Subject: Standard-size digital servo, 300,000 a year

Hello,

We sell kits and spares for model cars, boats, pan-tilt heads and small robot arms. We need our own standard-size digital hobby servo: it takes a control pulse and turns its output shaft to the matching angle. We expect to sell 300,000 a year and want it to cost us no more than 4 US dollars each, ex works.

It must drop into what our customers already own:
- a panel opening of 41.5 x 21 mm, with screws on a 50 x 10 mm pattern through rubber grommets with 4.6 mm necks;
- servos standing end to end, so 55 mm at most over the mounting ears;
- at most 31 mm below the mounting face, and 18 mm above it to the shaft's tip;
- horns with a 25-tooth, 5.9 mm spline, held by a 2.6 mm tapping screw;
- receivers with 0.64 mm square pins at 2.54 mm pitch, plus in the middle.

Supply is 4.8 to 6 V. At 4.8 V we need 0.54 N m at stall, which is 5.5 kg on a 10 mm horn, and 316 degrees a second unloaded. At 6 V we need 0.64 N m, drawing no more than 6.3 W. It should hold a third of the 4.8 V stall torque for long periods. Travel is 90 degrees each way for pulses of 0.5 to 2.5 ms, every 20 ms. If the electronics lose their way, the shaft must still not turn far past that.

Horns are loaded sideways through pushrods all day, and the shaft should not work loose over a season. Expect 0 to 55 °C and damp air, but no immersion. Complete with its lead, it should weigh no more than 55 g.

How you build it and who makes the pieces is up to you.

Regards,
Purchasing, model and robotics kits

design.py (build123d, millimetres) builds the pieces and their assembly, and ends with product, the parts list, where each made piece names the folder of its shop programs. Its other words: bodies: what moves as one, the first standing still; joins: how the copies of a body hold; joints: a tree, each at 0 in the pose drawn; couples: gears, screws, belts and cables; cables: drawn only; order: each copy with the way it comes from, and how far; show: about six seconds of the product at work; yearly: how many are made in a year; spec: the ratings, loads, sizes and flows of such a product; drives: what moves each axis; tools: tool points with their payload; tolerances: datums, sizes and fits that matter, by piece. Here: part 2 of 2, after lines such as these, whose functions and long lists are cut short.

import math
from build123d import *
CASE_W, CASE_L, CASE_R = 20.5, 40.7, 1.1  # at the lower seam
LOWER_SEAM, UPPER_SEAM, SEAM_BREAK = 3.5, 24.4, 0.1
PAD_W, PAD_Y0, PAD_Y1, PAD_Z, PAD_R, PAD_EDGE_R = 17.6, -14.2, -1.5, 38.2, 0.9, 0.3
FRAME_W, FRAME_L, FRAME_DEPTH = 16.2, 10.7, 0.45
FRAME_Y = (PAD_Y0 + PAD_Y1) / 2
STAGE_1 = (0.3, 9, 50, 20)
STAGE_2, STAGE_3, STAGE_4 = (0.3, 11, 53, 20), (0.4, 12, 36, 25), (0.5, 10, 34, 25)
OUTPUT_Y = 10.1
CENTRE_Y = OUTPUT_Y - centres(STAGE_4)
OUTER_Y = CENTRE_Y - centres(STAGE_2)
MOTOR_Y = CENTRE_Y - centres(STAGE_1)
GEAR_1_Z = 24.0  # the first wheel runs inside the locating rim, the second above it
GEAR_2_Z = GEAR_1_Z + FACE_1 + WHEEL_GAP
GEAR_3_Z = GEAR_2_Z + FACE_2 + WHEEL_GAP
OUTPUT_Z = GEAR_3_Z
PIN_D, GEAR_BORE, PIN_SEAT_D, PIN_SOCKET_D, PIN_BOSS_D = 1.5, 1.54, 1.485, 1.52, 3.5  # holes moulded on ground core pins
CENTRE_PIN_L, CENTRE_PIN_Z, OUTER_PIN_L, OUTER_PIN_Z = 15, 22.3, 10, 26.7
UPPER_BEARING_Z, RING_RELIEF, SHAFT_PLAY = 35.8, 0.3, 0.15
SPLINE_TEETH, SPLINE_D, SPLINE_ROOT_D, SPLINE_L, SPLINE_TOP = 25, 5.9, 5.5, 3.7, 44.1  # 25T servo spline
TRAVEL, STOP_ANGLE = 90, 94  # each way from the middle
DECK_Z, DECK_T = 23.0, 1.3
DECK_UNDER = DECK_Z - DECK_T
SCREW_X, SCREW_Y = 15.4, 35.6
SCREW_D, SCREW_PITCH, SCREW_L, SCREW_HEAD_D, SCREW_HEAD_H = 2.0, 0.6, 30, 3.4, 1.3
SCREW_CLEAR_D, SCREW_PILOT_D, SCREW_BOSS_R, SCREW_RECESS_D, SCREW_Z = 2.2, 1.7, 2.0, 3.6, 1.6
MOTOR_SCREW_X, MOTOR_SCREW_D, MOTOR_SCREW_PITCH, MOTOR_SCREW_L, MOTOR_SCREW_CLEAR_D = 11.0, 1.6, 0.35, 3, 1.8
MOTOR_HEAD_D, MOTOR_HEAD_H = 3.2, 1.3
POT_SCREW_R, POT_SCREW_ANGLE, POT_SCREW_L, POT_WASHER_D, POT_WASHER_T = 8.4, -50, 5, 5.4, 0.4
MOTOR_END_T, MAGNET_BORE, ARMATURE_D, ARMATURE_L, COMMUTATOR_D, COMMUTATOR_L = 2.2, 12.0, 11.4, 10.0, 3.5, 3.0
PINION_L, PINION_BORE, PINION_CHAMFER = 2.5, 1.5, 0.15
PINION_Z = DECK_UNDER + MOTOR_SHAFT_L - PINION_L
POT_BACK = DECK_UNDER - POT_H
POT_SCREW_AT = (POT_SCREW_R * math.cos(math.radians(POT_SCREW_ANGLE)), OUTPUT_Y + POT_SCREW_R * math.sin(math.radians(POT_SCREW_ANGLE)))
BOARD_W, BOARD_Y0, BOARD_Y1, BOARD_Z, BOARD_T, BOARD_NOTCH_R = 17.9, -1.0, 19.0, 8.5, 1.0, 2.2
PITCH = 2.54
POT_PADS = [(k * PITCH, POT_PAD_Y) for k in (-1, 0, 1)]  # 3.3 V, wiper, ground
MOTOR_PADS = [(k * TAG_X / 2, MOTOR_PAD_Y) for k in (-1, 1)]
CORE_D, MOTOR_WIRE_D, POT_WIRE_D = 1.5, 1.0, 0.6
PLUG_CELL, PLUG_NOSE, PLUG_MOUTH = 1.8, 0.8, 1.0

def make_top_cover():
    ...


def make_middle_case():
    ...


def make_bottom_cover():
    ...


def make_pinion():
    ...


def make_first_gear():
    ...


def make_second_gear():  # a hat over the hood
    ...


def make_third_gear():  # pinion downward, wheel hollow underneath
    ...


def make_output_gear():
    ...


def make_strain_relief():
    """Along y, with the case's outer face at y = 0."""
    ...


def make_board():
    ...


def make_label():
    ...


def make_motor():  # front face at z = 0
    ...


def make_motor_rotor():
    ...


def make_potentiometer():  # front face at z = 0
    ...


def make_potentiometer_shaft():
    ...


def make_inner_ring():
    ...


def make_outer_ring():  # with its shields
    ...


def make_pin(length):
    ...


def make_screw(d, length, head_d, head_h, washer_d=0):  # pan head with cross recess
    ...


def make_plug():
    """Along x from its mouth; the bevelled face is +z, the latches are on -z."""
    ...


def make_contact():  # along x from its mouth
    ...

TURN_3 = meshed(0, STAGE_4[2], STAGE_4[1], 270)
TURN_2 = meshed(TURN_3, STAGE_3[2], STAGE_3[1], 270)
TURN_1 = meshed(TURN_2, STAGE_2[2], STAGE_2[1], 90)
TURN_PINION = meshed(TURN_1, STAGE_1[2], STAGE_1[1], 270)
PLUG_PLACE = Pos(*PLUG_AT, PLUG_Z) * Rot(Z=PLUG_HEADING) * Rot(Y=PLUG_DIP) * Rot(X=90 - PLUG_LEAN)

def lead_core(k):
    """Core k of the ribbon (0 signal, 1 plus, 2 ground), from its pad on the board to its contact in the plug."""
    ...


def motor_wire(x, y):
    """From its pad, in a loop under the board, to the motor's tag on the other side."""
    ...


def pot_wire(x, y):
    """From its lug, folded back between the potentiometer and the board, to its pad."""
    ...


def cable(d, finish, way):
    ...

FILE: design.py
if __name__ == "__main__":
    case_screw = make_screw(SCREW_D, SCREW_L, SCREW_HEAD_D, SCREW_HEAD_H)
    motor_screw = make_screw(MOTOR_SCREW_D, MOTOR_SCREW_L, MOTOR_HEAD_D, MOTOR_HEAD_H)
    contact = make_contact()
    assembly = Compound(children=[
        Location((0, 0, 0)) * make_middle_case(),  # Middle case-1
        Location((0, 0, 0)) * make_top_cover(),  # Top cover-1
        Location((0, 0, 0)) * make_bottom_cover(),  # Bottom cover-1
        Location((0, FRAME_Y, PAD_Z - FRAME_DEPTH)) * make_label(),  # Label-1
        Location((0, MOTOR_Y, DECK_UNDER)) * make_motor(),  # Motor-1
        Location((0, MOTOR_Y, DECK_UNDER)) * make_motor_rotor(),  # Motor rotor-1
        Location((0, MOTOR_Y, PINION_Z), TURN_PINION) * make_pinion(),  # Pinion-1
        Location((0, CENTRE_Y, GEAR_1_Z), TURN_1) * make_first_gear(),  # First gear-1
        Location((0, OUTER_Y, GEAR_2_Z), TURN_2) * make_second_gear(),  # Second gear-1
        Location((0, CENTRE_Y, GEAR_3_Z), TURN_3) * make_third_gear(),  # Third gear-1
        Location((0, OUTPUT_Y, OUTPUT_Z)) * make_output_gear(),  # Output gear-1
        Location((0, CENTRE_Y, CENTRE_PIN_Z)) * make_pin(CENTRE_PIN_L),  # Centre pin-1
        Location((0, OUTER_Y, OUTER_PIN_Z)) * make_pin(OUTER_PIN_L),  # Outer pin-1
        Location((0, OUTPUT_Y, UPPER_BEARING_Z)) * make_inner_ring(),  # Upper bearing inner ring-1
        Location((0, OUTPUT_Y, UPPER_BEARING_Z)) * make_outer_ring(),  # Upper bearing outer ring-1
        Location((0, OUTPUT_Y, OUTPUT_Z)) * make_inner_ring(),  # Lower bearing inner ring-1
        Location((0, OUTPUT_Y, OUTPUT_Z)) * make_outer_ring(),  # Lower bearing outer ring-1
        Location((0, OUTPUT_Y, DECK_UNDER)) * make_potentiometer(),  # Potentiometer-1
        Location((0, OUTPUT_Y, DECK_UNDER)) * make_potentiometer_shaft(),  # Potentiometer shaft-1
        Location((*POT_SCREW_AT, POT_BACK), (180, 0, 0)) * make_screw(SCREW_D, POT_SCREW_L, SCREW_HEAD_D, SCREW_HEAD_H, POT_WASHER_D),  # Potentiometer screw-1
        Location((0, 0, BOARD_Z)) * make_board(),  # Board-1
        Location((0, CASE_L / 2, LOWER_SEAM)) * make_strain_relief(),  # Strain relief-1
        *[Location((side * MOTOR_SCREW_X / 2, MOTOR_Y, DECK_Z)) * motor_screw for side in (-1, 1)],  # Motor screw
        *[Location((i * SCREW_X / 2, j * SCREW_Y / 2, SCREW_Z), (180, 0, 0)) * case_screw for i in (-1, 1) for j in (-1, 1)],  # Case screw
        PLUG_PLACE * make_plug(),  # Plug-1
        *[PLUG_PLACE * Location((PLUG_NOSE, k * PITCH, 0)) * contact for k in (-1, 0, 1)],  # Plug contact
    ])

UP, DOWN = [0, 0, 1], [0, 0, -1]
MOTOR = "brushed DC can motor 17 x 18, 4.8 to 6 V, 16000 rpm and 2.67 mN m stall at 4.8 V, 1.02 A, knurled 1.5 shaft"
POTENTIOMETER = "rotary potentiometer 13 mm, 5 kohm linear, 220 degrees, flatted 3 mm shaft"
MR106 = "ball bearing MR106ZZ 6x10x3"  # static rating 218 N; at stall on a horn of 10 mm each bears 130 N at most
PLUG = "JR servo plug for DC supply and signal, 3 way, 2.54 pitch, 6 V 3 A, with crimp socket contacts"
CASE_SCREWS = [f"Case screw-{k}" for k in (1, 2, 3, 4)]
CONTACTS = [f"Plug contact-{k}" for k in (1, 2, 3)]
STALL, SPEED = 0.54, 316  # N m and degrees a second at 4.8 V


def hinge(name, y):
    return {"name": name, "type": "hinge", "on": "case", "moves": name, "at": [0, y, GEAR_3_Z], "axis": UP}


def tapping(length):
    return [{"male": True, "d": SCREW_D, "pitch": -SCREW_PITCH, "from": [0, 0, 0], "to": [0, 0, -length]}]


product = {
    "name": "Standard digital hobby servo",
    "yearly": 300000,
    "pieces": {
        "Top cover": {"folder": "top_cover", "material": "PA6-GF30", "finish": "#232326 plastic"},
        "Middle case": {"folder": "middle_case", "material": "PA6-GF30", "finish": "#232326 plastic"},
        "Bottom cover": {"folder": "bottom_cover", "material": "PA6-GF30", "finish": "#232326 plastic"},
        "Label": {"folder": "label", "material": "PET", "finish": "#cdc57c plastic"},
        "Pinion": {"folder": "pinion", "material": "brass C360", "finish": "brass"},
        "First gear": {"folder": "first_gear", "material": "PA6", "finish": "white plastic"},  # its roots bear 33 MPa at stall; damp, it yields at 45
        # The three slow gears are glass filled: at stall on 6 V their roots bear up to 64 MPa (nominal, on one tooth); damp, they break at 110
        "Second gear": {"folder": "second_gear", "material": "PA6-GF30", "finish": "white plastic"},
        "Third gear": {"folder": "third_gear", "material": "PA6-GF30", "finish": "white plastic"},
        "Output gear": {"folder": "output_gear", "material": "PA6-GF30", "finish": "white plastic"},
        "Strain relief": {"folder": "strain_relief", "material": "rubber NBR", "finish": "black rubber"},
        "Board": {"folder": "board", "material": "FR4", "finish": "green plastic"},
        "Motor": {"bought": MOTOR, "material": "steel", "finish": "zinc steel", "grams": 12.5,
                  "threads": [{"male": False, "d": MOTOR_SCREW_D, "pitch": MOTOR_SCREW_PITCH, "from": [side * MOTOR_SCREW_X / 2, 0, 0], "to": [side * MOTOR_SCREW_X / 2, 0, -MOTOR_END_T]} for side in (-1, 1)]},
        "Motor rotor": {"bought": MOTOR, "material": "steel", "finish": "copper", "grams": 4.5},
        "Potentiometer": {"bought": POTENTIOMETER, "material": "steel", "finish": "zinc steel", "grams": 1.5},
        "Potentiometer shaft": {"bought": POTENTIOMETER, "material": "brass", "finish": "brass", "grams": 0.9},
        "Upper bearing inner ring": {"bought": MR106, "material": "bearing steel 100Cr6", "finish": "steel", "grams": 0.3},
        "Upper bearing outer ring": {"bought": MR106, "material": "bearing steel 100Cr6", "finish": "steel", "grams": 0.4},
        "Lower bearing inner ring": {"bought": MR106, "material": "bearing steel 100Cr6", "finish": "steel", "grams": 0.3},
        "Lower bearing outer ring": {"bought": MR106, "material": "bearing steel 100Cr6", "finish": "steel", "grams": 0.4},
        "Centre pin": {"bought": f"hardened and ground dowel pin {PIN_D} m6 x {CENTRE_PIN_L}", "material": "bearing steel 100Cr6", "finish": "steel", "grams": 0.21},
        "Outer pin": {"bought": f"hardened and ground dowel pin {PIN_D} m6 x {OUTER_PIN_L}", "material": "bearing steel 100Cr6", "finish": "steel", "grams": 0.14},
        "Motor screw": {"bought": f"ISO7045 M{MOTOR_SCREW_D}x{MOTOR_SCREW_L}"},  # bought with a thread-locking patch
        "Case screw": {"bought": "pan head tapping screw for plastics 2 x 30, cross recess PH0", "material": "steel", "finish": "nickel", "grams": 0.7, "threads": tapping(SCREW_L)},
        "Potentiometer screw": {"bought": "washer head tapping screw for plastics 2 x 5, cross recess PH0", "material": "steel", "finish": "nickel", "grams": 0.2, "threads": tapping(POT_SCREW_L)},
        "Plug": {"bought": PLUG, "material": "PA6", "finish": "#1b1b1d plastic", "grams": 0.25},
        "Plug contact": {"bought": PLUG, "material": "brass", "finish": "tin", "grams": 0.06},
    },
    "bodies": {
        "case": ["Middle case-1"],
        "output": ["Output gear-1", "Upper bearing inner ring-1", "Lower bearing outer ring-1", "Potentiometer shaft-1"],
        "third gear": ["Third gear-1"],
        "second gear": ["Second gear-1"],
        "first gear": ["First gear-1"],
        "rotor": ["Motor rotor-1", "Pinion-1"],
    },
    "joins": [
        ["Pinion-1", "Motor rotor-1", "press"],
        ["Potentiometer shaft-1", "Output gear-1", "press"],  # its flats between the crush ribs
        ["Centre pin-1", "Middle case-1", "press"],
        ["Outer pin-1", "Middle case-1", "press"],
        # Only the outer rings are pressed, each up to its shoulder; the inner rings slide on, so no press goes through the balls
        ["Lower bearing outer ring-1", "Output gear-1", "press"],
        ["Upper bearing outer ring-1", "Top cover-1", "press"],
        ["Label-1", "Top cover-1", "glue"],  # self-adhesive
    ],
    "joints": [
        {**hinge("output", OUTPUT_Y), "range": [-TRAVEL, TRAVEL]},
        hinge("third gear", CENTRE_Y),
        hinge("second gear", OUTER_Y),
        hinge("first gear", CENTRE_Y),
        hinge("rotor", MOTOR_Y),
    ],
    "couples": [
        {"follows": "third gear", "drive": "output", "ratio": -STAGE_4[2] / STAGE_4[1], "between": ["Third gear-1", "Output gear-1"]},
        {"follows": "second gear", "drive": "third gear", "ratio": -STAGE_3[2] / STAGE_3[1], "between": ["Second gear-1", "Third gear-1"]},
        {"follows": "first gear", "drive": "second gear", "ratio": -STAGE_2[2] / STAGE_2[1], "between": ["First gear-1", "Second gear-1"]},
        {"follows": "rotor", "drive": "first gear", "ratio": -STAGE_1[2] / STAGE_1[1], "between": ["Pinion-1", "First gear-1"]},
    ],
    # After losses in bridge and lead 2.53 mN m x 273 x 0.82 = 0.57 N m at stall, rated 0.54, a third of that for long;
    # 16000 rpm / 273 = 0.17 s for 60 degrees before the gears' drag, rated 0.19
    "drives": [{"joint": "output", "by": ["Motor-1", "Motor rotor-1"], "rated": STALL / 3, "peak": STALL, "speed": SPEED, "brake": False}],
    # The rating is 5.5 kg at stall on a horn of 10 mm; the user fits the horn, so the load stands on the spline
    "tools": [{"on": "Output gear-1", "at": [0, OUTPUT_Y, SPLINE_TOP], "payload_kg": 5.5}],
    # Supply: 4.8 to 6 V, 1.05 A at stall, from the receiver through plug and lead (red, brown) to J1; 3.3 V, 10 mA, from the regulator U2.
    # Command: the pulse on the yellow core, J1 to the controller U1.
    # Motor: the bridge Q1 to Q4, through J2 and two wires. Potentiometer: 3.3 V, wiper and ground, through J3 and three wires to U1's converter.
    # Stall: U1 reads the motor's current on the shunt R6, caps it at 1.1 A (0.64 N m), and after 2 s without movement at a third of that.
    # It also caps the bridge's draw from the supply, the motor's current times the duty, at 1.0 A. Bridge, shunt and lead have 0.25 ohm at most.
    # There is no brake, fan or stop button: the servo stops when its supply is cut.
    # The lead is one flat ribbon, drawn as its three cores
    "cables": [
        *(cable(CORE_D, f"{colour} plastic", lead_core(k)) for k, colour in enumerate(("#e6bf12", "#d2472c", "#4a2e2c"))),
        *(cable(MOTOR_WIRE_D, f"{colour} plastic", motor_wire(*pad)) for pad, colour in zip(MOTOR_PADS, ("red", "black"))),
        *(cable(POT_WIRE_D, f"{colour} plastic", pot_wire(*pad)) for pad, colour in zip(POT_PADS, ("red", "white", "black"))),
    ],
    "order": [
        {"put": ["Middle case-1"]},
        {"put": ["Centre pin-1", "Outer pin-1"], "from": UP, "travel": 12},
        {"group": "motor", "steps": [{"put": ["Motor-1", "Motor rotor-1"]}, {"put": ["Pinion-1"], "from": UP, "travel": 6}]},
        {"put": ["@motor"], "from": DOWN, "travel": 28},
        {"put": ["Motor screw-1", "Motor screw-2"], "from": UP, "travel": 18},
        {"put": ["First gear-1"], "from": UP, "travel": 16},
        {"put": ["Second gear-1"], "from": UP, "travel": 14},
        {"group": "shaft", "steps": [{"put": ["Output gear-1"]}, {"put": ["Lower bearing inner ring-1", "Lower bearing outer ring-1"], "from": DOWN, "travel": 6}]},
        {"put": ["@shaft"], "from": UP, "travel": 12},  # its lug midway between the stops
        {"put": ["Third gear-1"], "from": UP, "travel": 18},  # teeth and pins are then greased; the grease is not drawn
        {"group": "cover", "steps": [{"put": ["Top cover-1"]}, {"put": ["Upper bearing inner ring-1", "Upper bearing outer ring-1"], "from": DOWN, "travel": 16}]},
        {"put": ["@cover"], "from": UP, "travel": 22},
        # The servo now lies on its tabs. All wires were soldered to the board on the bench, and the potentiometer comes on its three.
        {"put": ["Potentiometer-1", "Potentiometer shaft-1"], "from": DOWN, "travel": 34},  # set to mid travel; the slot centres it before its screw clamps it
        {"put": ["Potentiometer screw-1"], "from": DOWN, "travel": 22},  # the board hangs beside the case
        {"put": ["Board-1"], "from": DOWN, "travel": 10},  # its two motor wires are then soldered to the tags, which stand out of the case
        {"put": ["Strain relief-1"], "from": DOWN, "travel": 6},
        {"put": ["Bottom cover-1"], "from": DOWN, "travel": 10},
        {"put": CASE_SCREWS, "from": DOWN, "travel": 34},
        {"put": ["Label-1"], "from": UP, "travel": 8},
        {"put": ["Plug-1", *CONTACTS], "from": UP, "travel": 12},  # comes crimped on the lead, and goes in with the strain relief
    ],
    # The pinion's thin wall bears only a light press, so its bore is held close and gauged
    "tolerances": {"Pinion": {"features": [{"at": [0, 0, PINION_L / 2], "d": PINION_BORE, "size": "H9"}]}},
    "show": [
        {"move": {"output": TRAVEL}, "seconds": 1.2},
        {"move": {"output": -TRAVEL}, "seconds": 2.2},
        {"move": {"output": TRAVEL / 2}, "seconds": 1.6},
        {"move": {"output": 0}, "seconds": 1},
    ],
    "spec": {
        "grams": 47,
        "size": [55, None, SPLINE_TOP],
        "volts": 6,
        "watts": 6.3,
        "loads": [{"joint": "output", "newton_metres": 0.64}],  # stall on 6 V
    },
}
